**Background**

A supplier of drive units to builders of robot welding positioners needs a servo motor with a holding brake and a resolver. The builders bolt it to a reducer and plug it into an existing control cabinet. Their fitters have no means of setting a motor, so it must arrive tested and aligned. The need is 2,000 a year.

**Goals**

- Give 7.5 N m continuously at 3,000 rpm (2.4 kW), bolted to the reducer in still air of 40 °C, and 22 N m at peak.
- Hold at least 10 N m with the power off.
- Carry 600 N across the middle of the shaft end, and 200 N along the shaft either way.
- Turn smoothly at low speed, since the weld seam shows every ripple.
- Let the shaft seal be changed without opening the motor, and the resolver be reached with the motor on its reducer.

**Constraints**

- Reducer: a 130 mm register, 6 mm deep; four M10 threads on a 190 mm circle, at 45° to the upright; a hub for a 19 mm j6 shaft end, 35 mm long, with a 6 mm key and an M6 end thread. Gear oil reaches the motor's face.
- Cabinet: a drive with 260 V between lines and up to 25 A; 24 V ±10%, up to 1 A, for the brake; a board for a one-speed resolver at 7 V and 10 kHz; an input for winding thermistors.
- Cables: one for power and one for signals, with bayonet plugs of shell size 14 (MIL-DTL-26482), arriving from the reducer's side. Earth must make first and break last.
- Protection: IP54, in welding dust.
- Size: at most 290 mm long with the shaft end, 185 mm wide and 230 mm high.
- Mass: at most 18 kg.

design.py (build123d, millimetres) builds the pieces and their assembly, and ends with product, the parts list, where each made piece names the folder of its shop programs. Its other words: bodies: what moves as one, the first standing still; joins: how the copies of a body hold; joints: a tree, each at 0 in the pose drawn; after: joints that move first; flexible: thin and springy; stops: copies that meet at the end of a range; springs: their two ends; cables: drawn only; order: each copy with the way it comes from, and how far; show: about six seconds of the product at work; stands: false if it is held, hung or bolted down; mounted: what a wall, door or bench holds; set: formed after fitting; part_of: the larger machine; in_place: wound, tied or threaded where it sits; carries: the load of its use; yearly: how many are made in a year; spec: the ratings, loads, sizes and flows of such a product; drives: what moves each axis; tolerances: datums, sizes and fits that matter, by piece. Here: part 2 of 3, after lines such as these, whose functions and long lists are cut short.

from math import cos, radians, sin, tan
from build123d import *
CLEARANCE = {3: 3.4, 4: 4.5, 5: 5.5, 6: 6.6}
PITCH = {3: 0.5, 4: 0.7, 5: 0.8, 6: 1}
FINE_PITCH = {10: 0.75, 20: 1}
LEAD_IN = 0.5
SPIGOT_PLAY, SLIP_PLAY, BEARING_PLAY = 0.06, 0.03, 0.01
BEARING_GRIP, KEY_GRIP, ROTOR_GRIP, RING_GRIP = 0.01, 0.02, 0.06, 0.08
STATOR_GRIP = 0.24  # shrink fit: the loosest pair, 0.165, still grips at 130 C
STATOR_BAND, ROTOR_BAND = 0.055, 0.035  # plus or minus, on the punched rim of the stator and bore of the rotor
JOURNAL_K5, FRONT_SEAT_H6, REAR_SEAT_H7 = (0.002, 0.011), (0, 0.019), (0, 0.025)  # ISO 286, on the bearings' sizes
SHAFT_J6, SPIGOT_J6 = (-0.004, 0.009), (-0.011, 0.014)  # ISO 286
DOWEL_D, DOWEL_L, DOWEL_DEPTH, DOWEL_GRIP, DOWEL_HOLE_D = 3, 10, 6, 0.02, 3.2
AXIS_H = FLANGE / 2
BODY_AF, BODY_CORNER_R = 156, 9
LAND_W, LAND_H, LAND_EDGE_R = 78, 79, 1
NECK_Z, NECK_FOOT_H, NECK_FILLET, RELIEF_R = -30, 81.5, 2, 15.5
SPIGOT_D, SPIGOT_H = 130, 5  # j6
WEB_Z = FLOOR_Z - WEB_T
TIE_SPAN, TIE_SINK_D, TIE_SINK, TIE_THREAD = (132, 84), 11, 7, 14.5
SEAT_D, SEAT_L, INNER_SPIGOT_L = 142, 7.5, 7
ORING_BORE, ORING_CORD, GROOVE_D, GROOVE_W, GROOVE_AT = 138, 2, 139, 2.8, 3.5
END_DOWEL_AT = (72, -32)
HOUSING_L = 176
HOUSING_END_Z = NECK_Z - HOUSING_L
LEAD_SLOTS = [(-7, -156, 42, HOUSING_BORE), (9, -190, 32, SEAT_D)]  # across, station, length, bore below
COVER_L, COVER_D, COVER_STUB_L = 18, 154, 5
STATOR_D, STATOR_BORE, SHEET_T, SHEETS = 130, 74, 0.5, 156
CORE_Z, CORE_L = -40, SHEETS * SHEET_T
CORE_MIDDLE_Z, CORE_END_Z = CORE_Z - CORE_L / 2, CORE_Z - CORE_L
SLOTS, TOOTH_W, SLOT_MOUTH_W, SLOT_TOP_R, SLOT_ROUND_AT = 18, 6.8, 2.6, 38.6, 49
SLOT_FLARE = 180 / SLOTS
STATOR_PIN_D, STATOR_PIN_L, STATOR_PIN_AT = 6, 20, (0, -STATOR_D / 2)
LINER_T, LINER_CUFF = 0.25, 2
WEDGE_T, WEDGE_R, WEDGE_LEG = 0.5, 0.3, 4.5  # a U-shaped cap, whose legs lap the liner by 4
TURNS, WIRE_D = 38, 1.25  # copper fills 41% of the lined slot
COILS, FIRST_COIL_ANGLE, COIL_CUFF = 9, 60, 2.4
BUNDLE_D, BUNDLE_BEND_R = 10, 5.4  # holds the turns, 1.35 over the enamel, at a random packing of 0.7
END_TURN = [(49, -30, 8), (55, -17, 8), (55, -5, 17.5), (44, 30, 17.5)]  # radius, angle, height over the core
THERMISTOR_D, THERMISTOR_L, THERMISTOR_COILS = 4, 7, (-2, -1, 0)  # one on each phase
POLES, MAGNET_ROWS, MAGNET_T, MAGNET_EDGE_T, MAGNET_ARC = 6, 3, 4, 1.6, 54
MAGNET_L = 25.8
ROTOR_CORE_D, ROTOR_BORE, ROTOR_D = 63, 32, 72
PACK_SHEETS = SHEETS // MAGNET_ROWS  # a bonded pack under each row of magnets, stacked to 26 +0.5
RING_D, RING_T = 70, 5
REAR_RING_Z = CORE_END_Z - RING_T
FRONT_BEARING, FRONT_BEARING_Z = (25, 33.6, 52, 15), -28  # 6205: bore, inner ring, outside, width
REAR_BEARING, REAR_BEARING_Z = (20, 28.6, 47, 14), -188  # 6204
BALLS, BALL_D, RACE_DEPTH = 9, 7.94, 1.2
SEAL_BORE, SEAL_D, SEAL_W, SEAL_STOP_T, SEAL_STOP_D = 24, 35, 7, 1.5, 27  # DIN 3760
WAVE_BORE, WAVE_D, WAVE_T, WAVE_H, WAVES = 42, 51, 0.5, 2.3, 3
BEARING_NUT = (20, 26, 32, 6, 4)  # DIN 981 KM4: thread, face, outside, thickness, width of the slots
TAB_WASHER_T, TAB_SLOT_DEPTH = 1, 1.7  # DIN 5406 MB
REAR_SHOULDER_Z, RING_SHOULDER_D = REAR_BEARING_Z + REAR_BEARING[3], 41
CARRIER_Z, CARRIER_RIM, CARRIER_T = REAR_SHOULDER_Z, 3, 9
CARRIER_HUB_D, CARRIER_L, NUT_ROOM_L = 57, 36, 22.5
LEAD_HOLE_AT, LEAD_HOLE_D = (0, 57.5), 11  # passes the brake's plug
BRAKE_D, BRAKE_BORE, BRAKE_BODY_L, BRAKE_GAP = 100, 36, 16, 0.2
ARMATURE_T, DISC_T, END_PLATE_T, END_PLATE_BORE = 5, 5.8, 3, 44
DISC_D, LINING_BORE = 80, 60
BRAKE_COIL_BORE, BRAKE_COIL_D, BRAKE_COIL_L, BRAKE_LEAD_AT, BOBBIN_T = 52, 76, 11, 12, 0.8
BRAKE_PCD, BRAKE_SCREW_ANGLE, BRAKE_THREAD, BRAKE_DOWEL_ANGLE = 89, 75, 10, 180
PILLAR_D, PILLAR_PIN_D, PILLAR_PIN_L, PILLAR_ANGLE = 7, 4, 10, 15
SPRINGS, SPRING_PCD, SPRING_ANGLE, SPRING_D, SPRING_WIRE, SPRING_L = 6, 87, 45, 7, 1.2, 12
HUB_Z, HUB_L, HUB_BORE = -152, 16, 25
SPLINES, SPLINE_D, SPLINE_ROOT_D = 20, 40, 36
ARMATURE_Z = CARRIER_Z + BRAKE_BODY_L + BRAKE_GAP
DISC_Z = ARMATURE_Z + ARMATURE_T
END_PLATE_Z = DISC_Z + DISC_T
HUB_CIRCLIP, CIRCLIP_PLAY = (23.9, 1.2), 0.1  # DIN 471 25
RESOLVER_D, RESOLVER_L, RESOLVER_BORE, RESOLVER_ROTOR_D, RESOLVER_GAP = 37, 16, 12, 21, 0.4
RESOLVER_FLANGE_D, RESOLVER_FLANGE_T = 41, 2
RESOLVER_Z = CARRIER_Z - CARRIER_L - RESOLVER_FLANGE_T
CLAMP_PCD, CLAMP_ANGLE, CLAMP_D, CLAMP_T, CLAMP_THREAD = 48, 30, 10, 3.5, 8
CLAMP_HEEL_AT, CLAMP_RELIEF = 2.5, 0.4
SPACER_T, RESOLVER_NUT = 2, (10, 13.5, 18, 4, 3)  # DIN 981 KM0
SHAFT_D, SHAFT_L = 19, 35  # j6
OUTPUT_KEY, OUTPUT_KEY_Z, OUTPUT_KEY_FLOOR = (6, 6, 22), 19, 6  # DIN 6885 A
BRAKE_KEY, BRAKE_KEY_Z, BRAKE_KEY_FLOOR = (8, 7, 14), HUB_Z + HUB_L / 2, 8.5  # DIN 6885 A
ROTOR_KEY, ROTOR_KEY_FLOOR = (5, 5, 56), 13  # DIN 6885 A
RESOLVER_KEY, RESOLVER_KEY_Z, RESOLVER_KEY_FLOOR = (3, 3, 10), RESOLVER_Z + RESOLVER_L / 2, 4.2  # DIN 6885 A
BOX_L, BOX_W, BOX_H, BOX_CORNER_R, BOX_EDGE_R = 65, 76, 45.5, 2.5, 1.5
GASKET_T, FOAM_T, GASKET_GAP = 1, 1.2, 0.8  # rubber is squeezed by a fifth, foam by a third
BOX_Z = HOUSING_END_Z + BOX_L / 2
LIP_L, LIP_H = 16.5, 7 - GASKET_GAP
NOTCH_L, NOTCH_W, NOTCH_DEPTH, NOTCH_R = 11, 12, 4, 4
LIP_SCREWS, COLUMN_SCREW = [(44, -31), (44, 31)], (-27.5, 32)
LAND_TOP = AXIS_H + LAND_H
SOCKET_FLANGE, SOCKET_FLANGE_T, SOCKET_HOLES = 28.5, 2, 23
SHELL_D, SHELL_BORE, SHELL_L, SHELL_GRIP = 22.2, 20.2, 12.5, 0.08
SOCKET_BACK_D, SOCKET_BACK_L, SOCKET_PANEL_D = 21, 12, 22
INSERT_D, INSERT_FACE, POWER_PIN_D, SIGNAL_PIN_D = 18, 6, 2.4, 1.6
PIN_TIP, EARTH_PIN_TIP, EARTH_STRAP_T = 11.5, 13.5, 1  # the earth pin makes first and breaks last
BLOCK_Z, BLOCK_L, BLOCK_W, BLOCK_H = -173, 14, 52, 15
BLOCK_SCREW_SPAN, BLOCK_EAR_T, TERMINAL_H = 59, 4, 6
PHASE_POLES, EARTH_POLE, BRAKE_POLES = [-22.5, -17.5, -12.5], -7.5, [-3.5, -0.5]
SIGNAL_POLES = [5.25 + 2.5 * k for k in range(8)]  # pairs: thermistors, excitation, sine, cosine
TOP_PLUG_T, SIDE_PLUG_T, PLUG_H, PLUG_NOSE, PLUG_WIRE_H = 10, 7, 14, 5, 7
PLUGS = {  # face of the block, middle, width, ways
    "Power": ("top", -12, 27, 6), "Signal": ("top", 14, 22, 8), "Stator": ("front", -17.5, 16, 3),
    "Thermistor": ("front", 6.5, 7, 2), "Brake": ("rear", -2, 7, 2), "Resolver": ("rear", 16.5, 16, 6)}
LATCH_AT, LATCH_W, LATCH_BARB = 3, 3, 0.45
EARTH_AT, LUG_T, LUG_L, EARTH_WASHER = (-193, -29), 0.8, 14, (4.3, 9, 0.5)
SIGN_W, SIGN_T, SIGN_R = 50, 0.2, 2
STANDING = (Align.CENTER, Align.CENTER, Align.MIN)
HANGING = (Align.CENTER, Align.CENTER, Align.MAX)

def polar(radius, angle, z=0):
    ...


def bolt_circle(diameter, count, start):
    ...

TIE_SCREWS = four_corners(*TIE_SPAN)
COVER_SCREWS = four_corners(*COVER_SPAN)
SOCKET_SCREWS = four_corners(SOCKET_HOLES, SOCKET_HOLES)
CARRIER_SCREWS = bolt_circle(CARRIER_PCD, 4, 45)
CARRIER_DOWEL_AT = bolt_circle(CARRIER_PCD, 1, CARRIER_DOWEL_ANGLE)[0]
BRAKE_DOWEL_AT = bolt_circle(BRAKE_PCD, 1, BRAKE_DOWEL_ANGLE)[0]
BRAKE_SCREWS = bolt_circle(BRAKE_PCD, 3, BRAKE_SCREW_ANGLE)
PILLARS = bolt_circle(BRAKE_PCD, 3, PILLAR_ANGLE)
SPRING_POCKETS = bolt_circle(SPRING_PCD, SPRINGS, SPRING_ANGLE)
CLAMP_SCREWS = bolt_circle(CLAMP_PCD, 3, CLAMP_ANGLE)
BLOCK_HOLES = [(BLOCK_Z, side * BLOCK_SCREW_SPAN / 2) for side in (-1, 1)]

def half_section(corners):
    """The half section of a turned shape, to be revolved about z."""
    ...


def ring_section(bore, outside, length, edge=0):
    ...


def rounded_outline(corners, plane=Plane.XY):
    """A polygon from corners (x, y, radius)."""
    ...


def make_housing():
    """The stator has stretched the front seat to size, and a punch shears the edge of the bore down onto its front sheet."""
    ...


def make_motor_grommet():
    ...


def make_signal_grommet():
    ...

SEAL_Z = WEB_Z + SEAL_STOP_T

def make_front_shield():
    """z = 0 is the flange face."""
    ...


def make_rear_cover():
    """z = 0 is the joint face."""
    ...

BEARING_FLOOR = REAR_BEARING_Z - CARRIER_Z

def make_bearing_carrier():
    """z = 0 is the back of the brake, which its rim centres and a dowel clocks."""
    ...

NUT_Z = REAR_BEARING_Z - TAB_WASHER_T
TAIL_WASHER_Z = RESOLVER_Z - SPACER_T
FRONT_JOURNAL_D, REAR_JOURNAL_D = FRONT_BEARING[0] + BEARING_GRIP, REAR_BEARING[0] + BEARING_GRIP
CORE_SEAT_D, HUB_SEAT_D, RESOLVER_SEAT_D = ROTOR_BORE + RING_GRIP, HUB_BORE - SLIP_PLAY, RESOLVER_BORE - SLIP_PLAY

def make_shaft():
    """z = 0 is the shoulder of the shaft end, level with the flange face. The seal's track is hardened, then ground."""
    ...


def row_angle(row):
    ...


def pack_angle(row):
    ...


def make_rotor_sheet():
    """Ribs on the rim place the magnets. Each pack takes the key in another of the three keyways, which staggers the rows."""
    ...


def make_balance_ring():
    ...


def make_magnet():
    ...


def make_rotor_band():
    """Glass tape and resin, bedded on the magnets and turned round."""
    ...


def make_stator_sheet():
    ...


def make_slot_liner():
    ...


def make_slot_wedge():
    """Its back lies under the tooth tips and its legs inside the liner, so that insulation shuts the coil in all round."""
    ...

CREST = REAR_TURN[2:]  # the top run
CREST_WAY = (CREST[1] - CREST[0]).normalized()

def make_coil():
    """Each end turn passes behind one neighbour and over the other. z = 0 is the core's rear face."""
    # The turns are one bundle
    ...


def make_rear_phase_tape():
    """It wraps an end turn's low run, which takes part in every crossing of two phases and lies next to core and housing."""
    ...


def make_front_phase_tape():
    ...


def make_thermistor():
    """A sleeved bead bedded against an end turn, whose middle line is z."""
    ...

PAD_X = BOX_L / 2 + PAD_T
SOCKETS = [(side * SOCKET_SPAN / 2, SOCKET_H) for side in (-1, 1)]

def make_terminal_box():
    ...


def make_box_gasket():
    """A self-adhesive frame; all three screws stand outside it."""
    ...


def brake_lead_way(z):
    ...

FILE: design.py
def make_brake_body():
    """z = 0 is its back, which is also the cap of the rear bearing."""
    with BuildPart() as body:
        revolve(half_section([
            (BRAKE_BORE, 1), (RING_SHOULDER_D, 1), (RING_SHOULDER_D, 0), (BRAKE_D, 0, LEAD_IN), (BRAKE_D, BRAKE_BODY_L),
            (BRAKE_COIL_D, BRAKE_BODY_L), (BRAKE_COIL_D, BRAKE_BODY_L - BRAKE_COIL_L),
            (BRAKE_COIL_BORE, BRAKE_BODY_L - BRAKE_COIL_L), (BRAKE_COIL_BORE, BRAKE_BODY_L), (BRAKE_BORE, BRAKE_BODY_L)]))
        with Locations((0, 0, BRAKE_BODY_L)):
            with Locations(*SPRING_POCKETS):
                Hole(SPRING_D / 2 + 0.3, SPRING_L - BRAKE_GAP)
            with Locations(*PILLARS):
                Hole(PILLAR_PIN_D / 2, PILLAR_PIN_L + 1)
        with Locations(*BRAKE_SCREWS):
            Cylinder(5 / 2, BRAKE_THREAD, align=STANDING, mode=Mode.SUBTRACT)  # M5
        with Locations(BRAKE_DOWEL_AT):
            Hole(DOWEL_HOLE_D / 2, DOWEL_DEPTH)
        extrude(brake_lead_way(BRAKE_LEAD_AT), BRAKE_D / 2, mode=Mode.SUBTRACT)
    return body.part


def make_brake_bobbin():
    """The cup that insulates the coil from the magnet body."""
    bore, outside = BRAKE_COIL_BORE + 2 * BOBBIN_T, BRAKE_COIL_D - 2 * BOBBIN_T
    with BuildPart() as bobbin:
        revolve(ring_section(BRAKE_COIL_BORE, BRAKE_COIL_D, BRAKE_COIL_L - BOBBIN_T))
        revolve(half_section([(bore, BOBBIN_T), (outside, BOBBIN_T), (outside, BRAKE_COIL_L), (bore, BRAKE_COIL_L)]), mode=Mode.SUBTRACT)
        extrude(brake_lead_way(BRAKE_LEAD_AT - BRAKE_BODY_L + BRAKE_COIL_L), BRAKE_D / 2, mode=Mode.SUBTRACT)
    return bobbin.part


def make_brake_coil():
    with BuildPart() as coil:
        revolve(ring_section(BRAKE_COIL_BORE + 2 * BOBBIN_T, BRAKE_COIL_D - 2 * BOBBIN_T, BRAKE_COIL_L - 2 * BOBBIN_T))
    return coil.part


def brake_plate(bore, thickness, hole):
    with BuildPart() as plate:
        revolve(ring_section(bore, BRAKE_D, thickness))
        with Locations(*PILLARS):
            Hole(hole / 2)
    return plate.part


def make_brake_armature():
    return brake_plate(BRAKE_BORE, ARMATURE_T, PILLAR_D + 0.1)


def make_brake_end_plate():
    return brake_plate(END_PLATE_BORE, END_PLATE_T, PILLAR_PIN_D)


def make_brake_pillar():
    """The spacer that guides the armature and carries the end plate."""
    # Spacer and screw are one pin
    length = BRAKE_GAP + ARMATURE_T + DISC_T
    with BuildPart() as pillar:
        Cylinder(PILLAR_D / 2, length, align=STANDING)
        with Locations((0, 0, -PILLAR_PIN_L)):
            Cylinder(PILLAR_PIN_D / 2, PILLAR_PIN_L + length + END_PLATE_T, align=STANDING)
    return pillar.part


def make_brake_spring():
    """16.2 long when free: it presses with 82 N as fitted."""
    # Its coils are a plain tube
    with BuildPart() as spring:
        revolve(ring_section(SPRING_D - 2 * SPRING_WIRE, SPRING_D, SPRING_L))
    return spring.part


def spline_outline(play):
    root, tip = SPLINE_ROOT_D / 2 + play, SPLINE_D / 2 + play
    with BuildSketch() as outline:
        Circle(root)
        with PolarLocations(0, SPLINES):
            Polygon((root - 1, -2.3), (tip, -0.8), (tip, 0.8), (root - 1, 2.3), align=None)
    return outline.sketch


def make_brake_disc():
    with BuildPart() as disc:
        revolve(half_section([(0, 1), (LINING_BORE, 1), (LINING_BORE, 0), (DISC_D, 0), (DISC_D, DISC_T),
                              (LINING_BORE, DISC_T), (LINING_BORE, DISC_T - 1), (0, DISC_T - 1)]))
        extrude(spline_outline(0.05), DISC_T, mode=Mode.SUBTRACT)
    return disc.part


def make_brake_hub():
    with BuildPart() as hub:
        with BuildSketch():
            add(spline_outline(0))
            Circle(HUB_BORE / 2, mode=Mode.SUBTRACT)
            Rectangle(BRAKE_KEY[0] + SLIP_PLAY, BRAKE_KEY_FLOOR + BRAKE_KEY[1] + 0.3, align=(Align.CENTER, Align.MIN), mode=Mode.SUBTRACT)
        extrude(amount=HUB_L)
        revolve(ring_section(HUB_BORE, SPLINE_D + 0.2, HUB_L, LEAD_IN), mode=Mode.INTERSECT)
    return hub.part


# ---------------------------------------------------------------- resolver, bought

def make_resolver_stator():
    """z = 0 is the back of its clamping flange; the leads leave a boss on top."""
    bore, body = RESOLVER_ROTOR_D + 2 * RESOLVER_GAP, RESOLVER_D - SLIP_PLAY
    with BuildPart() as stator:
        revolve(half_section([(bore, 0), (RESOLVER_FLANGE_D, 0), (RESOLVER_FLANGE_D, RESOLVER_FLANGE_T),
                              (body, RESOLVER_FLANGE_T), (body, RESOLVER_L, LEAD_IN), (bore, RESOLVER_L)]))
        with Locations((0, RESOLVER_D / 2, 0)):
            Box(10, 5, 4, align=(Align.CENTER, Align.MAX, Align.MAX))
    return stator.part


def make_resolver_rotor():
    with BuildPart() as rotor:
        revolve(ring_section(RESOLVER_BORE, RESOLVER_ROTOR_D, RESOLVER_L, LEAD_IN))
        Box(RESOLVER_KEY[0] + SLIP_PLAY, RESOLVER_KEY_FLOOR + RESOLVER_KEY[1] + 0.2, RESOLVER_L,
            align=(Align.CENTER, Align.MIN, Align.MIN), mode=Mode.SUBTRACT)
    return rotor.part


def make_resolver_clamp():
    """z = 0 is under the screw's head; it rocks on its heel, and the lip on its -x side bears on the resolver's flange."""
    with BuildPart() as clamp:
        revolve(ring_section(CLEARANCE[3], CLAMP_D, CLAMP_T))
        with Locations((-CLAMP_PCD / 2, 0, CLAMP_T)):
            Cylinder(RESOLVER_FLANGE_D / 2 + 0.2, RESOLVER_FLANGE_T, align=HANGING, mode=Mode.SUBTRACT)
            Cylinder(CLAMP_PCD / 2 + CLAMP_HEEL_AT, CLAMP_RELIEF, align=HANGING, mode=Mode.SUBTRACT)
    return clamp.part


# ---------------------------------------------------------------- connectors, bought

def socket_plate():
    with BuildSketch() as plate:
        RectangleRounded(SOCKET_FLANGE, SOCKET_FLANGE, 2.5)
        with Locations(*SOCKET_SCREWS):
            Circle(3.2 / 2, mode=Mode.SUBTRACT)
    return plate.sketch


POWER_PINS, EARTH_PIN = bolt_circle(10.5, 6, 0), 0
SIGNAL_PINS = bolt_circle(12, 9, 0) + bolt_circle(4.5, 3, 0)


def receptacle(key_angle):
    """Flange and barrel are one metal body, which its screws bond to the box; z = 0 is the back of the flange."""
    with BuildPart() as body:
        extrude(socket_plate(), SOCKET_FLANGE_T)
        Cylinder(SOCKET_BACK_D / 2, SOCKET_BACK_L, align=HANGING)
        Cylinder((SHELL_BORE + SHELL_GRIP) / 2, SOCKET_FLANGE_T + SHELL_L, align=STANDING)
        Hole(INSERT_D / 2)
        with Locations((0, 0, INSERT_FACE)), PolarLocations(INSERT_D / 2, 1, key_angle):
            Box(2, 2, SHELL_L - 5, align=STANDING)  # polarising key
    return body.part


def make_power_receptacle():
    """A strap behind the insert ties the leading earth pin to the body."""
    body, (x, y) = receptacle(90), POWER_PINS[EARTH_PIN]
    with BuildPart() as earthed:
        add(body)
        with Locations((x, y, -SOCKET_BACK_L)):
            Cylinder(POWER_PIN_D / 2, SOCKET_BACK_L + EARTH_PIN_TIP, align=STANDING)
        with Locations((x - POWER_PIN_D / 2 - 0.2, y, -SOCKET_BACK_L)):
            Box((SOCKET_BACK_D + POWER_PIN_D) / 2 - x, POWER_PIN_D + 0.4, EARTH_STRAP_T, align=(Align.MIN, Align.CENTER, Align.MAX))
    return earthed.part


def make_signal_receptacle():
    return receptacle(120)


def insert(pins, pin_d):
    """The insulator, with crimp contacts that click in from behind."""
    with BuildPart() as insulator:
        with Locations((0, 0, -SOCKET_BACK_L)):
            Cylinder((INSERT_D + SHELL_GRIP) / 2, SOCKET_BACK_L + INSERT_FACE, align=STANDING)
        with Locations(*pins):
            Cylinder(pin_d / 2, PIN_TIP, align=STANDING)
    return insulator.part


def make_power_insert():
    live = insert([pin for k, pin in enumerate(POWER_PINS) if k != EARTH_PIN], POWER_PIN_D)
    with BuildPart() as insulator:
        add(live)
        with Locations(POWER_PINS[EARTH_PIN]):
            Hole(POWER_PIN_D / 2)
    return insulator.part


def make_signal_insert():
    return insert(SIGNAL_PINS, SIGNAL_PIN_D)


def make_bayonet_shell():
    """The hard ring with three studs that the cable's plug locks on; it is tight on the barrel, metal to metal."""
    with BuildPart() as shell:
        revolve(ring_section(SHELL_BORE, SHELL_D, SHELL_L, 0.3))
        with Locations((0, 0, SHELL_L - 3)), PolarLocations(SHELL_D / 2 + 0.3, 3, 30):
            Cylinder(1, 1.4, rotation=(0, 90, 0))
    return shell.part


def make_receptacle_gasket():
    with BuildPart() as gasket:
        extrude(socket_plate(), GASKET_T)
        Hole(SOCKET_PANEL_D / 2)
    return gasket.part


def plug_seat(kind):
    """Where a plug enters the block: z points out of the socket, and -x to the side of its latch and leads."""
    face, middle, *_ = PLUGS[kind]
    if face == "top":
        return Location((0, middle, BLOCK_H))
    way = 1 if face == "front" else -1
    return Location(Plane((way * BLOCK_L / 2, middle, TERMINAL_H), x_dir=(0, 0, 1), z_dir=(way, 0, 0)))


def plug_section(kind):
    face, _, width, _ = PLUGS[kind]
    return TOP_PLUG_T if face == "top" else SIDE_PLUG_T, width


def plug_nose(kind, play):
    """Outline of a plug's nose; one cut corner keys it."""
    with BuildSketch() as nose:
        Rectangle(*[size - 2 + play for size in plug_section(kind)])
        chamfer(nose.vertices().group_by(Axis.X)[-1].sort_by(Axis.Y)[-1], 2)
    return nose.sketch


def plug_socket(kind):
    """The room for a plug's nose, and a window for its latch."""
    with BuildPart() as socket:
        extrude(plug_nose(kind, 0.1), -PLUG_NOSE)
        with Locations((0, 0, -LATCH_AT)):
            Box(BLOCK_L / 2, LATCH_W + 1, PLUG_NOSE - LATCH_AT, align=(Align.MAX, Align.CENTER, Align.MAX))
    return socket.part


def make_terminal_block():
    """The motor's own plugs go into its sides, those of the receptacles into its top."""
    sockets = [plug_seat(kind) * plug_socket(kind) for kind in PLUGS]
    with BuildPart() as block:
        Box(BLOCK_L, BLOCK_W, BLOCK_H, align=STANDING)
        with BuildSketch():
            SlotCenterToCenter(BLOCK_SCREW_SPAN, 8, rotation=90)
            with GridLocations(0, BLOCK_SCREW_SPAN, 1, 2):
                Circle(CLEARANCE[3] / 2, mode=Mode.SUBTRACT)
        extrude(amount=BLOCK_EAR_T)
        add(sockets, mode=Mode.SUBTRACT)
    return block.part


def make_plug(kind):
    (thickness, width), ways = plug_section(kind), PLUGS[kind][-1]
    with BuildPart() as body:
        Box(thickness, width, PLUG_H, align=STANDING)
        chamfer(body.edges().group_by(Axis.Z)[-1], 1)
        extrude(plug_nose(kind, 0), -PLUG_NOSE)
        with BuildSketch(Plane.XZ):
            with Locations((1 - thickness / 2, 0)):
                Polygon((0, -LATCH_AT), (-LATCH_BARB, -LATCH_AT - 0.2), (0, -PLUG_NOSE), align=None)
        extrude(amount=LATCH_W / 2, both=True)
        with Locations((0, 0, PLUG_H)), GridLocations(0, (width - 2) / ways, 1, ways):
            Hole(0.3 * (width - 2) / ways, 2)
    return body.part


def make_earth_lug():
    with BuildPart() as lug:
        with BuildSketch():
            Circle(4)
            Rectangle(4, LUG_L, align=(Align.CENTER, Align.MIN))
            Circle(4.3 / 2, mode=Mode.SUBTRACT)
        extrude(amount=LUG_T)
        with Locations((0, LUG_L, 0)):
            Box(4, LUG_L / 2, 4, align=(Align.CENTER, Align.MAX, Align.MIN))
    return lug.part


# ---------------------------------------------------------------- standard parts

CAP_HEADS = {3: (5.5, 2.5), 4: (7, 3), 5: (8.5, 4), 6: (10, 5)}  # ISO 4762: head, key
PAN_HEADS = {3: (5.6, 2.4), 5: (9.5, 3.7)}  # ISO 7045: head, height


def make_cap_screw(size, length):
    head, key = CAP_HEADS[size]
    with BuildPart() as screw:
        revolve(half_section([(0, -length), (size, -length, size / 10), (size, 0), (head, 0), (head, size, size / 10), (0, size)]))
        with BuildSketch(Plane.XY.offset(size)):
            RegularPolygon(key / 2, 6, major_radius=False)
        extrude(amount=-0.55 * size, mode=Mode.SUBTRACT)
    return screw.part


def make_pan_screw(size, length):
    head, height = PAN_HEADS[size]
    with BuildPart() as screw:
        revolve(half_section([(0, -length), (size, -length, size / 10), (size, 0), (head, 0), (head, height), (0, height)]))
        fillet(screw.edges().filter_by(GeomType.CIRCLE).sort_by(Axis.Z)[-1], 0.55 * height)
        with BuildSketch(Plane.XY.offset(height)):
            Rectangle(head / 2, size / 5)
            Rectangle(size / 5, head / 2)
        extrude(amount=-0.6 * height, mode=Mode.SUBTRACT)
    return screw.part


def make_inner_ring(bore, shoulder, outside, width):
    with BuildPart() as ring:
        revolve(half_section([(bore, 0, LEAD_IN), (shoulder, 0), (shoulder, width), (bore, width, LEAD_IN)]))
        with Locations((0, 0, width / 2)):
            Torus((shoulder + BALL_D) / 2 - RACE_DEPTH, BALL_D / 2 + BEARING_PLAY, mode=Mode.SUBTRACT)
    return ring.part


def make_outer_ring(bore, shoulder, outside, width):
    """The outer ring with its seals and balls."""
    with BuildPart() as ring:
        revolve(half_section([(shoulder + 0.6, 0), (outside, 0, LEAD_IN), (outside, width, LEAD_IN), (shoulder + 0.6, width)]))
        with Locations((0, 0, width / 2)), PolarLocations((shoulder + BALL_D) / 2 - RACE_DEPTH, BALLS):
            Sphere(BALL_D / 2)
    return ring.part


def make_wave_spring():
    """3.5 high when free: in its room of 2 it presses on the outer ring with 70 N."""
    # Its squeeze of 1.5 is drawn as 0.3 into the ring
    def rim(diameter):
        crest = (WAVE_H - WAVE_T) / 2
        return Edge.make_spline([polar(diameter / 2, a, crest * (1 - cos(radians(WAVES * a)))) for a in range(0, 360, 15)], periodic=True)

    with BuildPart() as spring:
        add(Solid.extrude(Face.make_surface_from_curves(rim(WAVE_BORE), rim(WAVE_D)), (0, 0, WAVE_T)))
    return spring.part


def make_shaft_seal():
    """The open side, with the main lip, faces the gear oil at +z."""
    lip = SEAL_BORE - 0.6
    with BuildPart() as seal:
        revolve(half_section([
            (SEAL_BORE + 1, 0), (SEAL_D + 0.1, 0), (SEAL_D + 0.1, SEAL_W, LEAD_IN), (SEAL_D - 3.5, SEAL_W), (SEAL_D - 3.5, 2),
            (SEAL_BORE + 4, 2), (SEAL_BORE + 4, SEAL_W - 1), (SEAL_BORE + 1, SEAL_W - 1), (lip, SEAL_W - 2), (lip, SEAL_W - 4),
            (SEAL_BORE + 1, 2), (lip, 1), (lip, 0.5)]))
    return seal.part


def make_o_ring():
    """Stretched into its groove, and squeezed by a quarter."""
    with BuildPart() as ring:
        Torus((GROOVE_D + SEAT_D) / 4, ORING_CORD / 2)
    return ring.part


def make_tab_washer(thread, face, outside, thickness, slot):
    """It hangs under z = 0; the inner tab stands in the shaft, the outer one is folded into the nut."""
    # Only the outer tab that is used is drawn
    width, root = slot - 0.2, face / 2
    with BuildPart() as washer:
        revolve(ring_section(thread + 0.1, face, -TAB_WASHER_T))
        with Locations((0, thread / 2 - TAB_SLOT_DEPTH + 0.2, 0)):
            Box(width, 2.5, TAB_WASHER_T, align=(Align.CENTER, Align.MIN, Align.MAX))
        with BuildSketch(Plane.YZ):
            Polygon((root - 1, 0), (root - 1, -1), (root, -1), (root + 1, -2), (root + 1, -thickness),
                    (root + 2, -thickness), (root + 2, -1.6), (root + 0.4, 0), align=None)
        extrude(amount=width / 2, both=True)
    return washer.part


def make_lock_nut(thread, face, outside, thickness, slot):
    with BuildPart() as nut:
        revolve(half_section([(thread, 0), (thread, -thickness), (outside, -thickness, LEAD_IN), (outside, -thickness / 3), (face, 0)]))
        with PolarLocations(outside / 2, 4):
            Box(outside - face, slot, thickness, align=HANGING, mode=Mode.SUBTRACT)
    return nut.part


def make_washer(bore, outside, thickness):
    with BuildPart() as washer:
        revolve(ring_section(bore, outside, thickness))
    return washer.part


def make_circlip(groove, thickness):
    """It hangs under z = 0."""
    with BuildPart() as clip:
        with BuildSketch():
            with Locations((0, 0.5)):
                Circle(groove / 2 + 2.5)
            with Locations((0, -groove / 2 - 2)), GridLocations(6, 0, 2, 1):
                Circle(2.2)
                Circle(1, mode=Mode.SUBTRACT)
            Circle(groove / 2, mode=Mode.SUBTRACT)
            Rectangle(2, groove, align=(Align.CENTER, Align.MAX), mode=Mode.SUBTRACT)
        extrude(amount=-thickness)
    return clip.part


def make_key(width, height, length):
    """It lies along z, with its sole at y = 0."""
    with BuildPart() as key:
        with BuildSketch(Plane.ZX):
            SlotOverall(length, width)
        extrude(amount=height)
        chamfer(key.edges().group_by(Axis.Y)[0] + key.edges().group_by(Axis.Y)[-1], 0.3)
    return key.part


def make_dowel(diameter=DOWEL_D, length=DOWEL_L):
    with BuildPart() as dowel:
        revolve(half_section([(0, 0), (diameter, 0, diameter / 10), (diameter, length, diameter / 10), (0, length)]))
    return dowel.part


def make_warning_sign():
    """A triangle with its point up; z = 0 is its sticky back."""
    # Its print is left out
    half, height = SIGN_W / 2, SIGN_W * sin(radians(60))
    with BuildPart() as sign:
        extrude(rounded_outline([(-half, -height / 2, SIGN_R), (half, -height / 2, SIGN_R), (0, height / 2, SIGN_R)]), SIGN_T)
    return sign.part


# ---------------------------------------------------------------- places

SHAFT_LINE = Location(Plane((0, 0, AXIS_H), x_dir=(0, 1, 0), z_dir=(1, 0, 0)))
BOX_PLACE = Location((BOX_Z, 0, LAND_TOP + GASKET_GAP))
SOCKET_PLACES = [BOX_PLACE * Location(Plane.YZ.offset(PAD_X + GASKET_GAP)) * Location(spot) for spot in SOCKETS]
BLOCK_PLACE = Location((BLOCK_Z, 0, LAND_TOP))
SIGN_PLACES = [Location(Plane((NECK_Z - HOUSING_L / 2, side * BODY_AF / 2, AXIS_H), x_dir=(-side, 0, 0), z_dir=(0, side, 0)))
               for side in (1, -1)]
SLOT_ANGLES = [SLOT_FLARE + 360 / SLOTS * k for k in range(SLOTS)]


def at(station, spot=(0, 0), turn=0):
    """A place on or beside the shaft, turned about it."""
    return SHAFT_LINE * Location((0, 0, station), turn) * Location(spot)


def from_rear(station, spot):
    """The place of a screw that is driven from the rear."""
    return at(station, spot) * Rotation(180, 0, 0)


COIL_PLACES = [at(CORE_END_Z, turn=FIRST_COIL_ANGLE + 360 / COILS * k) for k in range(COILS)]
BEAD_SEAT = Location(Plane(CREST[0] + (CREST[1] - CREST[0]) * 0.65, x_dir=CREST_WAY.cross(Vector(0, 0, 1)), z_dir=CREST_WAY))
THERMISTOR_PLACES = [COIL_PLACES[k] * BEAD_SEAT for k in THERMISTOR_COILS]


# ---------------------------------------------------------------- leads

# Leads and sleeves are of ETFE for 155 C
# The links and leads on the winding are laced to its end turns and set in resin; the cord is left out
PHASE_WIRE, LINK_WIRE, BRAKE_WIRE, SENSOR_WIRE = 2, 1.9, 1.3, 1  # over the insulation: AWG 16, sleeved coil wire, AWG 22, AWG 26
RESOLVER_COLOURS = ("orange", "grey", "yellow", "blue", "red", "black")
LEAD_BEND = 3.5  # bend radius, in diameters
END_TURN_Z = CORE_END_Z - END_TURN[-1][2] - BUNDLE_D / 2
LEAD_R, LINK_R, SENSOR_R = 54, 58, 60.5  # lanes round the brake
COIL_START, COIL_END = 1, 5  # where a coil's two ends leave its top run, in degrees from its middle
LOOP_Z, LOOP_H = -199, 119
MOTOR_SLOT_Z, REAR_SLOT_Z = (slot[1] for slot in LEAD_SLOTS)


def inside(station, across, height):
    return Vector(station, across, AXIS_H + height)


def around(station, radius, angle):
    spot = polar(radius, angle)
    return inside(station, spot.X, spot.Y)


def lane(station, radius, start, end):
    steps = max(round(abs(end - start) / 20), 1)
    return [around(station, radius, start + (end - start) * k / steps) for k in range(steps + 1)]


def lead(diameter, colour, corners):
    """A wire along straight runs, rounded at each corner."""
    ways = [(b - a).normalized() for a, b in zip(corners, corners[1:])]
    points = [(corners[0], ways[0])]
    for corner, before, after in zip(corners[1:], ways, ways[1:]):
        setback = LEAD_BEND * diameter * tan(radians(before.get_angle(after) / 2))
        points += [(corner - before * setback, before), (corner + after * setback, after)]
    points.append((corners[-1], ways[-1]))
    return {"d": diameter, "finish": f"{colour} plastic", "through": [["frame", list(spot), list(way)] for spot, way in points]}


def coil_angle(number):
    return FIRST_COIL_ANGLE + 360 / COILS * number


def coil_terminal(number, end):
    return around(END_TURN_Z + 2, LEAD_R, coil_angle(number) + end)


def up_to_plug(station, pole, height):
    """Straight up through a slot in the land, into a plug on the side of the terminal block."""
    return [inside(station, pole, height), inside(station, pole, LAND_H + TERMINAL_H - SIDE_PLUG_T / 2)]


def into_receptacle(number, pin, behind=0):
    back = (SOCKET_PLACES[number] * Location((*pin, -SOCKET_BACK_L - behind))).position
    return [back - Vector(5, 0, 0), back]


def out_of_plug(pole):
    """A service loop behind and over the plug, long enough for the box to be tipped back like a lid."""
    low = LAND_H + BLOCK_H + PLUG_WIRE_H
    return [inside(BLOCK_Z - TOP_PLUG_T / 2, pole, low), inside(LOOP_Z, pole, low), inside(LOOP_Z, pole, LOOP_H), inside(BLOCK_Z, pole, LOOP_H)]


def coil_link(first, second, end, tier):
    z, start, stop = END_TURN_Z - 4.8 - 2.1 * tier, coil_angle(first) + COIL_END, coil_angle(second) + end
    run = [around(z, LEAD_R, start), *lane(z, LINK_R, start + 12, stop - 12), around(z, LEAD_R, stop)]
    return lead(LINK_WIRE, "yellow", [coil_terminal(first, COIL_END), *run, coil_terminal(second, end)])


def winding_leads():
    """U starts at coil 3, V at coil 2 and W at coil 1; each runs through every third coil to the star point."""
    u_z, v_z, w_z = (MOTOR_SLOT_Z + 2.2 * k for k in (-1, 0, 1))
    return [
        lead(PHASE_WIRE, "black", [coil_terminal(3, COIL_START), *lane(u_z, LEAD_R, coil_angle(3), 130), *up_to_plug(u_z, PHASE_POLES[0], 50)]),
        lead(PHASE_WIRE, "brown", [coil_terminal(2, COIL_START), *lane(v_z, LEAD_R, coil_angle(2), 122), *up_to_plug(v_z, PHASE_POLES[1], 52)]),
        lead(PHASE_WIRE, "grey", [coil_terminal(1, COIL_START), *up_to_plug(w_z, PHASE_POLES[2], 53)]),
        *[coil_link(k, k + 3, COIL_START, k % 3) for k in range(1, 7)],
        coil_link(7, 8, COIL_END, 3), coil_link(8, 9, COIL_END, 3)]


def thermistor_leads():
    ins, outs = ([(place * Location((BUNDLE_D / 2 + THERMISTOR_D / 2, 0, end * THERMISTOR_L / 3))).position for place in THERMISTOR_PLACES]
                 for end in (-1, 1))
    angles = [coil_angle(k) + 18 for k in THERMISTOR_COILS]
    over_z = END_TURN_Z - SENSOR_WIRE
    return [
        lead(SENSOR_WIRE, "white", [outs[2], around(over_z, LINK_R, angles[2] + 4), *up_to_plug(MOTOR_SLOT_Z + 2, SIGNAL_POLES[0], LINK_R)]),
        *[lead(SENSOR_WIRE, "white", [outs[k], *lane(over_z, LINK_R, angles[k] + 6, angles[k + 1] - 8), ins[k + 1]]) for k in (0, 1)],
        lead(SENSOR_WIRE, "white", [ins[0], around(over_z, SENSOR_R, angles[0] - 4), *lane(MOTOR_SLOT_Z, SENSOR_R, angles[0] - 4, 66),
                                    *up_to_plug(MOTOR_SLOT_Z, SIGNAL_POLES[1], LINK_R)])]


def brake_leads():
    """Back through the carrier, so that they go into the housing with it and come out in the open rear end."""
    z, height = CARRIER_Z + BRAKE_LEAD_AT, LEAD_HOLE_AT[1]
    return [lead(BRAKE_WIRE, colour, [inside(z, across, BRAKE_COIL_D / 2 - BOBBIN_T), inside(z, across, height),
                                      *up_to_plug(REAR_SLOT_Z, pole, height)])
            for colour, across, pole in zip(("red", "blue"), (-1.5, 1.5), BRAKE_POLES)]


def resolver_leads():
    """A bow to the side lets the stator be turned by 15 degrees each way to set the zero."""
    z = RESOLVER_Z - 2
    exits = [1.5 * (k - 2.5) for k in range(len(RESOLVER_COLOURS))]
    return [lead(SENSOR_WIRE, colour, [inside(z, across, RESOLVER_D / 2), inside(z, across, 34 - across / 2),
                                       inside(REAR_SLOT_Z - 6, pole + 12, 36), *up_to_plug(REAR_SLOT_Z, pole, 56)])
            for colour, across, pole in zip(RESOLVER_COLOURS, exits, SIGNAL_POLES[2:])]

def receptacle_leads():
    """Two harnesses, each tied into a bundle that stays 15 above the box's gasket."""
    power = zip((PHASE_WIRE,) * 3 + (BRAKE_WIRE,) * 2, ("black", "brown", "grey", "red", "blue"), PHASE_POLES + BRAKE_POLES, (3, 2, 4, 5, 1))
    signal = zip(("white", "white", *RESOLVER_COLOURS), SIGNAL_POLES, (5, 4, 6, 3, 7, 2, 8, 1))
    return [
        *[lead(d, colour, out_of_plug(pole) + into_receptacle(0, POWER_PINS[pin])) for d, colour, pole, pin in power],
        *[lead(SENSOR_WIRE, colour, out_of_plug(pole) + into_receptacle(1, SIGNAL_PINS[pin])) for colour, pole, pin in signal],
        lead(PHASE_WIRE, "green", out_of_plug(EARTH_POLE) + into_receptacle(0, POWER_PINS[EARTH_PIN], EARTH_STRAP_T))]


def earth_tail():
    """The block's earth pole comes with its lead and ring lug."""
    station, across = EARTH_AT
    return [lead(PHASE_WIRE, "green", [inside(station, across + LUG_L, LAND_H + 2), inside(station, EARTH_POLE, LAND_H + 3),
                                       inside(BLOCK_Z - BLOCK_L / 2, EARTH_POLE, LAND_H + TERMINAL_H)])]


if __name__ == "__main__":
    stator_sheet, rotor_sheet, balance_ring = make_stator_sheet(), make_rotor_sheet(), make_balance_ring()
    slot_liner, slot_wedge, coil, thermistor = make_slot_liner(), make_slot_wedge(), make_coil(), make_thermistor()
    rear_tape, front_tape, bayonet_shell = make_rear_phase_tape(), make_front_phase_tape(), make_bayonet_shell()
    magnet, brake_pillar, brake_spring = make_magnet(), make_brake_pillar(), make_brake_spring()
    resolver_clamp, receptacle_gasket, o_ring, dowel = make_resolver_clamp(), make_receptacle_gasket(), make_o_ring(), make_dowel()
    m3x10, m4x16, m4x20 = make_cap_screw(3, 10), make_cap_screw(4, 16), make_cap_screw(4, 20)
    m5x16, m6x35 = make_cap_screw(5, 16), make_cap_screw(6, 35)
    pan_m3x8, pan_m5x30 = make_pan_screw(3, 8), make_pan_screw(5, 30)
    warning_sign = make_warning_sign()
    carrier_back_z, clamp_z = CARRIER_Z - CARRIER_T, CARRIER_Z - CARRIER_L - CLAMP_T

    assembly = Compound(children=[
        at(NECK_Z) * make_housing(),  # Housing-1
        at(0) * make_front_shield(),  # Front shield-1
        at(HOUSING_END_Z) * make_rear_cover(),  # Rear cover-1
        at(CARRIER_Z) * make_bearing_carrier(),  # Bearing carrier-1
        at(NECK_Z - GROOVE_AT) * o_ring,  # O-ring-1
        at(HOUSING_END_Z + GROOVE_AT) * o_ring,  # O-ring-2
        at(NECK_Z - DOWEL_DEPTH, END_DOWEL_AT) * dowel,  # Dowel-1
        from_rear(HOUSING_END_Z + DOWEL_DEPTH, END_DOWEL_AT) * dowel,  # Dowel-2
        from_rear(CARRIER_Z + CARRIER_RIM + DOWEL_DEPTH, CARRIER_DOWEL_AT) * dowel,  # Dowel-3
        at(CARRIER_Z - DOWEL_DEPTH, BRAKE_DOWEL_AT) * dowel,  # Dowel-4
        *[at(-TIE_SINK, spot) * m6x35 for spot in TIE_SCREWS],  # Tie screw
        *[from_rear(HOUSING_END_Z - COVER_L, spot) * pan_m5x30 for spot in COVER_SCREWS],  # Cover screw
        *[from_rear(carrier_back_z, spot) * m4x20 for spot in CARRIER_SCREWS],  # Carrier screw

        *[at(CORE_END_Z + k * SHEET_T) * stator_sheet for k in range(SHEETS)],  # Stator sheet
        *[at(CORE_END_Z - LINER_CUFF, turn=angle) * slot_liner for angle in SLOT_ANGLES],  # Slot liner
        *[at(CORE_END_Z - LINER_CUFF, turn=angle) * slot_wedge for angle in SLOT_ANGLES],  # Slot wedge
        *[place * coil for place in COIL_PLACES],  # Coil
        *[place * rear_tape for place in COIL_PLACES],  # Rear phase tape
        *[place * front_tape for place in COIL_PLACES],  # Front phase tape
        *[place * thermistor for place in THERMISTOR_PLACES],  # Thermistor
        at(NECK_Z - SEAT_L - STATOR_PIN_L, STATOR_PIN_AT) * make_dowel(STATOR_PIN_D, STATOR_PIN_L),  # Stator pin-1
        Location((MOTOR_SLOT_Z, LEAD_SLOTS[0][0], LAND_TOP)) * make_motor_grommet(),  # Motor grommet-1
        Location((REAR_SLOT_Z, LEAD_SLOTS[1][0], LAND_TOP)) * make_signal_grommet(),  # Signal grommet-1

        at(0) * make_shaft(),  # Shaft-1
        at(OUTPUT_KEY_Z, (0, OUTPUT_KEY_FLOOR)) * make_key(*OUTPUT_KEY),  # Output key-1
        at(CORE_Z) * balance_ring,  # Balance ring-1
        at(REAR_RING_Z) * balance_ring,  # Balance ring-2
        at(CORE_MIDDLE_Z, (0, ROTOR_KEY_FLOOR)) * make_key(*ROTOR_KEY),  # Rotor key-1
        *[at(CORE_END_Z + k * SHEET_T, turn=pack_angle(k // PACK_SHEETS)) * rotor_sheet for k in range(SHEETS)],  # Rotor sheet
        *[at(CORE_END_Z + (row + 0.5) * CORE_L / MAGNET_ROWS - MAGNET_L / 2, turn=row_angle(row) + 360 / POLES * pole) * magnet
          for row in range(MAGNET_ROWS) for pole in range(POLES)],  # Magnet
        at(CORE_END_Z) * make_rotor_band(),  # Rotor band-1

        at(FRONT_BEARING_Z) * make_inner_ring(*FRONT_BEARING),  # Front bearing inner ring-1
        at(FRONT_BEARING_Z) * make_outer_ring(*FRONT_BEARING),  # Front bearing outer ring-1
        at(REAR_BEARING_Z) * make_inner_ring(*REAR_BEARING),  # Rear bearing inner ring-1
        at(REAR_BEARING_Z) * make_outer_ring(*REAR_BEARING),  # Rear bearing outer ring-1
        at(WEB_Z - WAVE_H) * make_wave_spring(),  # Wave spring-1
        at(SEAL_Z) * make_shaft_seal(),  # Shaft seal-1
        at(REAR_BEARING_Z) * make_tab_washer(*BEARING_NUT),  # Tab washer-1
        at(NUT_Z) * make_lock_nut(*BEARING_NUT),  # Lock nut-1

        at(CARRIER_Z) * make_brake_body(),  # Brake body-1
        at(CARRIER_Z + BRAKE_BODY_L - BRAKE_COIL_L) * make_brake_bobbin(),  # Brake bobbin-1
        at(CARRIER_Z + BRAKE_BODY_L - BRAKE_COIL_L + BOBBIN_T) * make_brake_coil(),  # Brake coil-1
        at(ARMATURE_Z) * make_brake_armature(),  # Brake armature-1
        at(DISC_Z) * make_brake_disc(),  # Brake disc-1
        at(END_PLATE_Z) * make_brake_end_plate(),  # Brake end plate-1
        at(HUB_Z) * make_brake_hub(),  # Brake hub-1
        *[at(CARRIER_Z + BRAKE_BODY_L, spot) * brake_pillar for spot in PILLARS],  # Brake pillar
        *[at(ARMATURE_Z - SPRING_L, spot) * brake_spring for spot in SPRING_POCKETS],  # Brake spring
        *[from_rear(carrier_back_z, spot) * m5x16 for spot in BRAKE_SCREWS],  # Brake screw
        at(BRAKE_KEY_Z, (0, BRAKE_KEY_FLOOR)) * make_key(*BRAKE_KEY),  # Brake key-1
        at(HUB_Z) * make_circlip(*HUB_CIRCLIP),  # Circlip-1

        at(RESOLVER_Z) * make_resolver_stator(),  # Resolver stator-1
        at(RESOLVER_Z) * make_resolver_rotor(),  # Resolver rotor-1
        at(RESOLVER_KEY_Z, (0, RESOLVER_KEY_FLOOR)) * make_key(*RESOLVER_KEY),  # Resolver key-1
        at(TAIL_WASHER_Z) * make_washer(10.5, 20, SPACER_T),  # Resolver spacer-1
        at(TAIL_WASHER_Z) * make_tab_washer(*RESOLVER_NUT),  # Tail tab washer-1
        at(TAIL_WASHER_Z - TAB_WASHER_T) * make_lock_nut(*RESOLVER_NUT),  # Resolver nut-1
        *[at(clamp_z, (CLAMP_PCD / 2, 0), CLAMP_ANGLE + 120 * k) * resolver_clamp for k in range(3)],  # Resolver clamp
        *[from_rear(clamp_z, spot) * m3x10 for spot in CLAMP_SCREWS],  # Clamp screw

        BOX_PLACE * make_terminal_box(),  # Terminal box-1
        Location((BOX_Z, 0, LAND_TOP)) * make_box_gasket(),  # Box gasket-1
        *[BOX_PLACE * Location((x, y, LIP_H)) * m4x16 for x, y in LIP_SCREWS],  # Lip screw
        BOX_PLACE * Location((*COLUMN_SCREW, BOX_H - NOTCH_DEPTH)) * make_cap_screw(4, 50),  # Column screw-1
        SOCKET_PLACES[0] * make_power_receptacle(),  # Power receptacle-1
        SOCKET_PLACES[1] * make_signal_receptacle(),  # Signal receptacle-1
        SOCKET_PLACES[0] * make_power_insert(),  # Power insert-1
        SOCKET_PLACES[1] * make_signal_insert(),  # Signal insert-1
        SOCKET_PLACES[0] * Location((0, 0, SOCKET_FLANGE_T)) * bayonet_shell,  # Power shell-1
        SOCKET_PLACES[1] * Location((0, 0, SOCKET_FLANGE_T)) * bayonet_shell,  # Signal shell-1
        *[place * Location((0, 0, -GASKET_GAP)) * receptacle_gasket for place in SOCKET_PLACES],  # Receptacle gasket
        *[place * Location((x, y, SOCKET_FLANGE_T)) * pan_m3x8 for place in SOCKET_PLACES for x, y in SOCKET_SCREWS],  # Receptacle screw
        BLOCK_PLACE * make_terminal_block(),  # Terminal block-1
        *[Location((x, y, LAND_TOP + BLOCK_EAR_T)) * m3x10 for x, y in BLOCK_HOLES],  # Block screw
        BLOCK_PLACE * plug_seat("Power") * make_plug("Power"),  # Power plug-1
        BLOCK_PLACE * plug_seat("Signal") * make_plug("Signal"),  # Signal plug-1
        BLOCK_PLACE * plug_seat("Stator") * make_plug("Stator"),  # Stator plug-1
        BLOCK_PLACE * plug_seat("Thermistor") * make_plug("Thermistor"),  # Thermistor plug-1
        BLOCK_PLACE * plug_seat("Brake") * make_plug("Brake"),  # Brake plug-1
        BLOCK_PLACE * plug_seat("Resolver") * make_plug("Resolver"),  # Resolver plug-1
        Location((*EARTH_AT, LAND_TOP)) * make_earth_lug(),  # Earth lug-1
        Location((*EARTH_AT, LAND_TOP + LUG_T)) * make_washer(*EARTH_WASHER),  # Earth washer-1
        Location((*EARTH_AT, LAND_TOP + LUG_T + EARTH_WASHER[2])) * make_cap_screw(4, 8),  # Earth screw-1
        *[place * warning_sign for place in SIGN_PLACES],  # Warning sign
    ])


# ---------------------------------------------------------------- product

FRONT, REAR, UP, DOWN = [1, 0, 0], [-1, 0, 0], [0, 0, 1], [0, 0, -1]
BRAKE = "spring-applied holding brake 12 N m, 24 V 20 W, 100 x 30"
RESOLVER = "frameless resolver size 15, one speed, with keyway, 7 V 10 kHz, ratio 0.5, 10 arcmin"
POWER_RECEPTACLE = "bayonet connector receptacle size 14, metal, square flange, 5 pins and leading earth, 23 A 500 V"
SIGNAL_RECEPTACLE = "bayonet connector receptacle size 14, metal, square flange, 12 pins 5 A 250 V"
PHASE_TAPE = "aramid insulating tape 0.125 x 10, half lapped"
LOCKED = "with locking patch DIN 267-27"
MAGNETS = POLES * MAGNET_ROWS


def copies(name, count):
    return [f"{name}-{k + 1}" for k in range(count)]


def put(names, way, travel):
    return {"put": [names] if isinstance(names, str) else names, "from": way, "travel": travel}


def nut_thread(thread, face, outside, thickness, slot):
    return [{"male": False, "d": thread, "pitch": FINE_PITCH[thread], "from": [0, 0, 0], "to": [0, 0, -thickness]}]


def fit(diameter, z, size, drawn_over=0):
    """A seat about a piece's axis, with its ISO class or the limits of a nominal size that it is drawn so much over."""
    return {"at": [0, 0, z], "d": diameter, "size": size if isinstance(size, str) else [limit - drawn_over for limit in size]}


def slots_of(coil):
    """The numbers of the two slots that a coil lies in."""
    return [SLOT_ANGLES.index((coil_angle(coil) + side[1]) % 360) + 1 for side in (END_TURN[0], END_TURN[-1])]


PACKS = [copies("Rotor sheet", SHEETS)[row * PACK_SHEETS:(row + 1) * PACK_SHEETS] for row in range(MAGNET_ROWS)]
BRAKE_PARTS = ["Brake body-1", "Brake bobbin-1", "Brake coil-1", "Brake armature-1", "Brake disc-1", "Brake end plate-1",
               *copies("Brake pillar", 3), *copies("Brake spring", SPRINGS)]

product = {
    "name": "Robot servo motor with brake and resolver",
    "yearly": 2000,
    "part_of": "welding positioner",
    "stands": False,
    "mounted": ["Front shield-1"],
    "pieces": {
        "Housing": {"folder": "housing", "material": "aluminium 6063-T6", "finish": "#22241f paint", "set": True},
        "Front shield": {"folder": "front_shield", "material": "aluminium A356", "finish": "#22241f paint"},
        "Rear cover": {"folder": "rear_cover", "material": "aluminium A356", "finish": "#22241f paint"},
        "Terminal box": {"folder": "terminal_box", "material": "aluminium A380", "finish": "#22241f paint"},
        "Bearing carrier": {"folder": "bearing_carrier", "material": "aluminium A356", "finish": "aluminium"},
        "Shaft": {"folder": "shaft", "material": "steel C45", "finish": "steel"},
        "Balance ring": {"folder": "balance_ring", "material": "brass C360", "finish": "brass"},
        "Stator sheet": {"folder": "stator_sheet", "material": "electrical steel M400-50A", "finish": "steel"},
        "Rotor sheet": {"folder": "rotor_sheet", "material": "electrical steel M400-50A", "finish": "steel"},
        "Box gasket": {"folder": "box_gasket", "material": "foam", "finish": "black rubber"},
        "Motor grommet": {"folder": "motor_grommet", "material": "silicone", "finish": "black rubber"},
        "Signal grommet": {"folder": "signal_grommet", "material": "silicone", "finish": "black rubber"},
        # Aramid paper, wire and tape are bought on reels; the maker folds liners and caps, and winds coils, wraps and band from them
        "Slot liner": {"bought": f"aramid insulating paper {LINER_T}", "finish": "white plastic", "grams": 0.7},
        "Slot wedge": {"bought": f"aramid insulating paper {WEDGE_T}", "finish": "#d8c890 plastic", "grams": 0.6},
        "Coil": {"bought": f"enamelled copper winding wire {WIRE_D} IEC 60317-13, {TURNS} turns", "material": "copper", "finish": "copper", "grams": 132},
        "Rear phase tape": {"bought": PHASE_TAPE, "finish": "white plastic", "grams": 0.3},
        "Front phase tape": {"bought": PHASE_TAPE, "finish": "white plastic", "grams": 0.3},
        "Rotor band": {"bought": "glass banding tape with resin", "finish": "#b8a860 plastic", "grams": 44},
        "Thermistor": {"bought": "PTC thermistor 155 C DIN 44082", "finish": "blue plastic", "grams": 0.2},
        "Magnet": {"bought": "NdFeB arc magnet N38UH 30 x 25.8 x 4", "finish": "nickel", "grams": 19},
        # Both bearings are 2RS C3 with FKM seals, and are filled for life with polyurea grease for 150 C
        # Seals, cage and balls are one with the outer ring
        "Front bearing inner ring": {"bought": "BEARING 6205"},
        "Front bearing outer ring": {"bought": "BEARING 6205"},
        "Rear bearing inner ring": {"bought": "BEARING 6204"},
        "Rear bearing outer ring": {"bought": "BEARING 6204"},
        "Wave spring": {"bought": "wave spring washer 51 x 42 x 0.5, free height 3.5", "material": "spring steel", "finish": "blackened steel",
                        "flexible": True, "grams": 3},
        "Shaft seal": {"bought": "radial shaft seal DIN 3760 AS 24 x 35 x 7", "material": "rubber FKM", "finish": "black rubber", "grams": 7},
        "O-ring": {"bought": f"ORING {ORING_BORE}x{ORING_CORD}", "material": "rubber FKM"},
        "Tab washer": {"bought": "tab washer DIN 5406 MB4", "material": "steel DC01", "finish": "steel", "grams": 2},
        "Lock nut": {"bought": "slotted lock nut DIN 981 KM4", "material": "steel C45", "finish": "steel", "grams": 19,
                     "threads": nut_thread(*BEARING_NUT)},
        "Brake body": {"bought": BRAKE, "material": "mild steel S235", "finish": "zinc steel", "grams": 610, "threads": [
            {"male": False, "d": 5, "pitch": PITCH[5], "from": [x, y, 0], "to": [x, y, BRAKE_THREAD]} for x, y in BRAKE_SCREWS]},
        "Brake bobbin": {"bought": BRAKE, "material": "PBT-GF30", "finish": "black plastic", "grams": 7},
        "Brake coil": {"bought": BRAKE, "material": "copper", "finish": "copper", "grams": 118},
        "Brake armature": {"bought": BRAKE, "material": "mild steel S235", "finish": "blackened steel", "grams": 264},
        "Brake disc": {"bought": BRAKE, "finish": "#6a5238 plastic", "grams": 55},
        "Brake end plate": {"bought": BRAKE, "material": "mild steel S235", "finish": "steel", "grams": 148},
        "Brake hub": {"bought": BRAKE, "material": "steel C45", "finish": "steel", "grams": 76},
        "Brake pillar": {"bought": BRAKE, "material": "steel C45", "finish": "steel", "grams": 4},
        "Brake spring": {"bought": BRAKE, "material": "spring steel", "finish": "steel", "grams": 1},
        "Resolver stator": {"bought": RESOLVER, "finish": "steel", "grams": 65},
        "Resolver rotor": {"bought": RESOLVER, "finish": "copper", "grams": 25},
        "Resolver clamp": {"bought": "servo mounting clamp 10 x 3.5 for M3", "material": "stainless steel 304", "finish": "steel", "grams": 2},
        "Resolver spacer": {"bought": "ISO7089 M10"},
        "Tail tab washer": {"bought": "tab washer DIN 5406 MB0", "material": "steel DC01", "finish": "steel", "grams": 0.6},
        "Resolver nut": {"bought": "slotted lock nut DIN 981 KM0", "material": "steel C45", "finish": "steel", "grams": 4,
                         "threads": nut_thread(*RESOLVER_NUT)},
        # The bodies have a conductive black plating
        "Power receptacle": {"bought": POWER_RECEPTACLE, "material": "zinc", "finish": "blackened steel", "grams": 21},
        "Power insert": {"bought": POWER_RECEPTACLE, "finish": "black plastic", "grams": 10},
        "Power shell": {"bought": POWER_RECEPTACLE, "material": "brass C260", "finish": "chrome", "grams": 7},
        "Signal receptacle": {"bought": SIGNAL_RECEPTACLE, "material": "zinc", "finish": "blackened steel", "grams": 20},
        "Signal insert": {"bought": SIGNAL_RECEPTACLE, "finish": "black plastic", "grams": 10},
        "Signal shell": {"bought": SIGNAL_RECEPTACLE, "material": "brass C260", "finish": "chrome", "grams": 7},
        "Receptacle gasket": {"bought": "flange gasket for shell size 14", "material": "silicone", "finish": "black rubber", "grams": 1},
        # The block and its plugs are of glass-filled polyamide for 130 C
        "Terminal block": {"bought": "plug-in terminal block, 6 ways 25 A 400 V and 8 ways 6 A 160 V", "finish": "grey plastic", "grams": 20},
        "Power plug": {"bought": "keyed terminal plug, 5 ways and leading earth, 25 A 400 V", "finish": "green plastic", "grams": 9},
        "Signal plug": {"bought": "keyed terminal plug, 8 ways 6 A 160 V", "finish": "green plastic", "grams": 6},
        "Stator plug": {"bought": "keyed terminal plug, 3 ways 25 A 400 V", "finish": "green plastic", "grams": 4},
        "Thermistor plug": {"bought": "keyed terminal plug, 2 ways 6 A 160 V", "finish": "green plastic", "grams": 1.5},
        "Brake plug": {"bought": "keyed terminal plug, 2 ways 6 A 400 V", "finish": "green plastic", "grams": 1.5},
        "Resolver plug": {"bought": "keyed terminal plug, 6 ways 6 A 160 V", "finish": "green plastic", "grams": 3},
        "Earth lug": {"bought": "earth ring terminal M4 for 1.5 mm2, tinned", "material": "copper", "finish": "zinc steel", "grams": 1},
        "Output key": {"bought": "parallel key DIN 6885 A 6 x 6 x 22", "material": "steel C45", "finish": "steel", "grams": 6},
        "Brake key": {"bought": "parallel key DIN 6885 A 8 x 7 x 14", "material": "steel C45", "finish": "steel", "grams": 5},
        "Rotor key": {"bought": "parallel key DIN 6885 A 5 x 5 x 56", "material": "steel C45", "finish": "steel", "grams": 11},
        "Resolver key": {"bought": "parallel key DIN 6885 A 3 x 3 x 10", "material": "steel C45", "finish": "steel", "grams": 0.7},
        "Circlip": {"bought": "circlip DIN 471 25 x 1.2", "material": "spring steel", "finish": "blackened steel", "flexible": True, "grams": 2},
        "Dowel": {"bought": f"ISO2338 {DOWEL_D}x{DOWEL_L}"},
        "Stator pin": {"bought": f"ISO2338 {STATOR_PIN_D}x{STATOR_PIN_L}"},
        "Tie screw": {"bought": f"ISO4762 M6x35 {LOCKED}"},
        "Cover screw": {"bought": f"ISO7045 M5x30 {LOCKED}", "finish": "blackened steel"},
        "Carrier screw": {"bought": f"ISO4762 M4x20 {LOCKED}"},
        "Brake screw": {"bought": f"ISO4762 M5x16 {LOCKED}"},
        "Clamp screw": {"bought": f"ISO4762 M3x10 {LOCKED}"},
        "Lip screw": {"bought": f"ISO4762 M4x16 {LOCKED}", "finish": "blackened steel"},
        "Column screw": {"bought": f"ISO4762 M4x50 {LOCKED}", "finish": "blackened steel"},
        "Receptacle screw": {"bought": f"ISO7045 M3x8 {LOCKED}", "finish": "blackened steel"},
        "Block screw": {"bought": f"ISO4762 M3x10 {LOCKED}"},
        "Earth washer": {"bought": "DIN137 M4"},
        "Earth screw": {"bought": "ISO4762 M4x8"},
        "Warning sign": {"bought": "hot surface warning sign ISO 7010 W017, 50 wide, self-adhesive polyester for 150 C",
                         "finish": "yellow plastic", "grams": 0.3},
    },
    # The stator is 0.165 to 0.315 tight in the housing; on the shaft the packs are 0.014 to 0.095 tight, the rings 0.056 to 0.093
    "tolerances": {
        "Stator sheet": {"features": [fit(STATOR_D + STATOR_GRIP, SHEET_T / 2, (-STATOR_BAND, STATOR_BAND))]},
        "Housing": {"features": [fit(STATOR_D, CORE_MIDDLE_Z - NECK_Z, "JS7")]},
        "Rotor sheet": {"features": [fit(CORE_SEAT_D - ROTOR_GRIP, SHEET_T / 2, (-ROTOR_BAND, ROTOR_BAND))]},
        "Balance ring": {"features": [fit(ROTOR_BORE, RING_T / 2, "JS7")]},
        "Shaft": {"features": [
            fit(SHAFT_D, OUTPUT_KEY_Z, SHAFT_J6), fit(CORE_SEAT_D, CORE_MIDDLE_Z, "h5"),
            fit(FRONT_JOURNAL_D, FRONT_BEARING_Z + FRONT_BEARING[3] / 2, JOURNAL_K5, BEARING_GRIP),
            fit(REAR_JOURNAL_D, REAR_BEARING_Z + REAR_BEARING[3] / 2, JOURNAL_K5, BEARING_GRIP)]},
        "Front shield": {"features": [
            fit(SPIGOT_D, SPIGOT_H / 2, SPIGOT_J6),
            fit(FRONT_BEARING[2] + BEARING_PLAY, FRONT_BEARING_Z + FRONT_BEARING[3] / 2, FRONT_SEAT_H6, BEARING_PLAY)]},
        "Bearing carrier": {"features": [fit(REAR_BEARING[2] + BEARING_PLAY, BEARING_FLOOR / 2, REAR_SEAT_H7, BEARING_PLAY)]},
    },
    "bodies": {
        "frame": ["Housing-1"],
        # The brake disc turns with the rotor, and also floats along its splines
        "rotor": ["Shaft-1", "Output key-1", *copies("Balance ring", 2), *copies("Rotor sheet", SHEETS), *copies("Magnet", MAGNETS),
                  "Rotor band-1", "Front bearing inner ring-1", "Rear bearing inner ring-1", "Tab washer-1", "Lock nut-1", "Brake key-1",
                  "Brake hub-1", "Brake disc-1", "Circlip-1", "Rotor key-1", "Resolver key-1", "Resolver rotor-1", "Resolver spacer-1",
                  "Tail tab washer-1", "Resolver nut-1"],
        "armature": ["Brake armature-1"],
    },
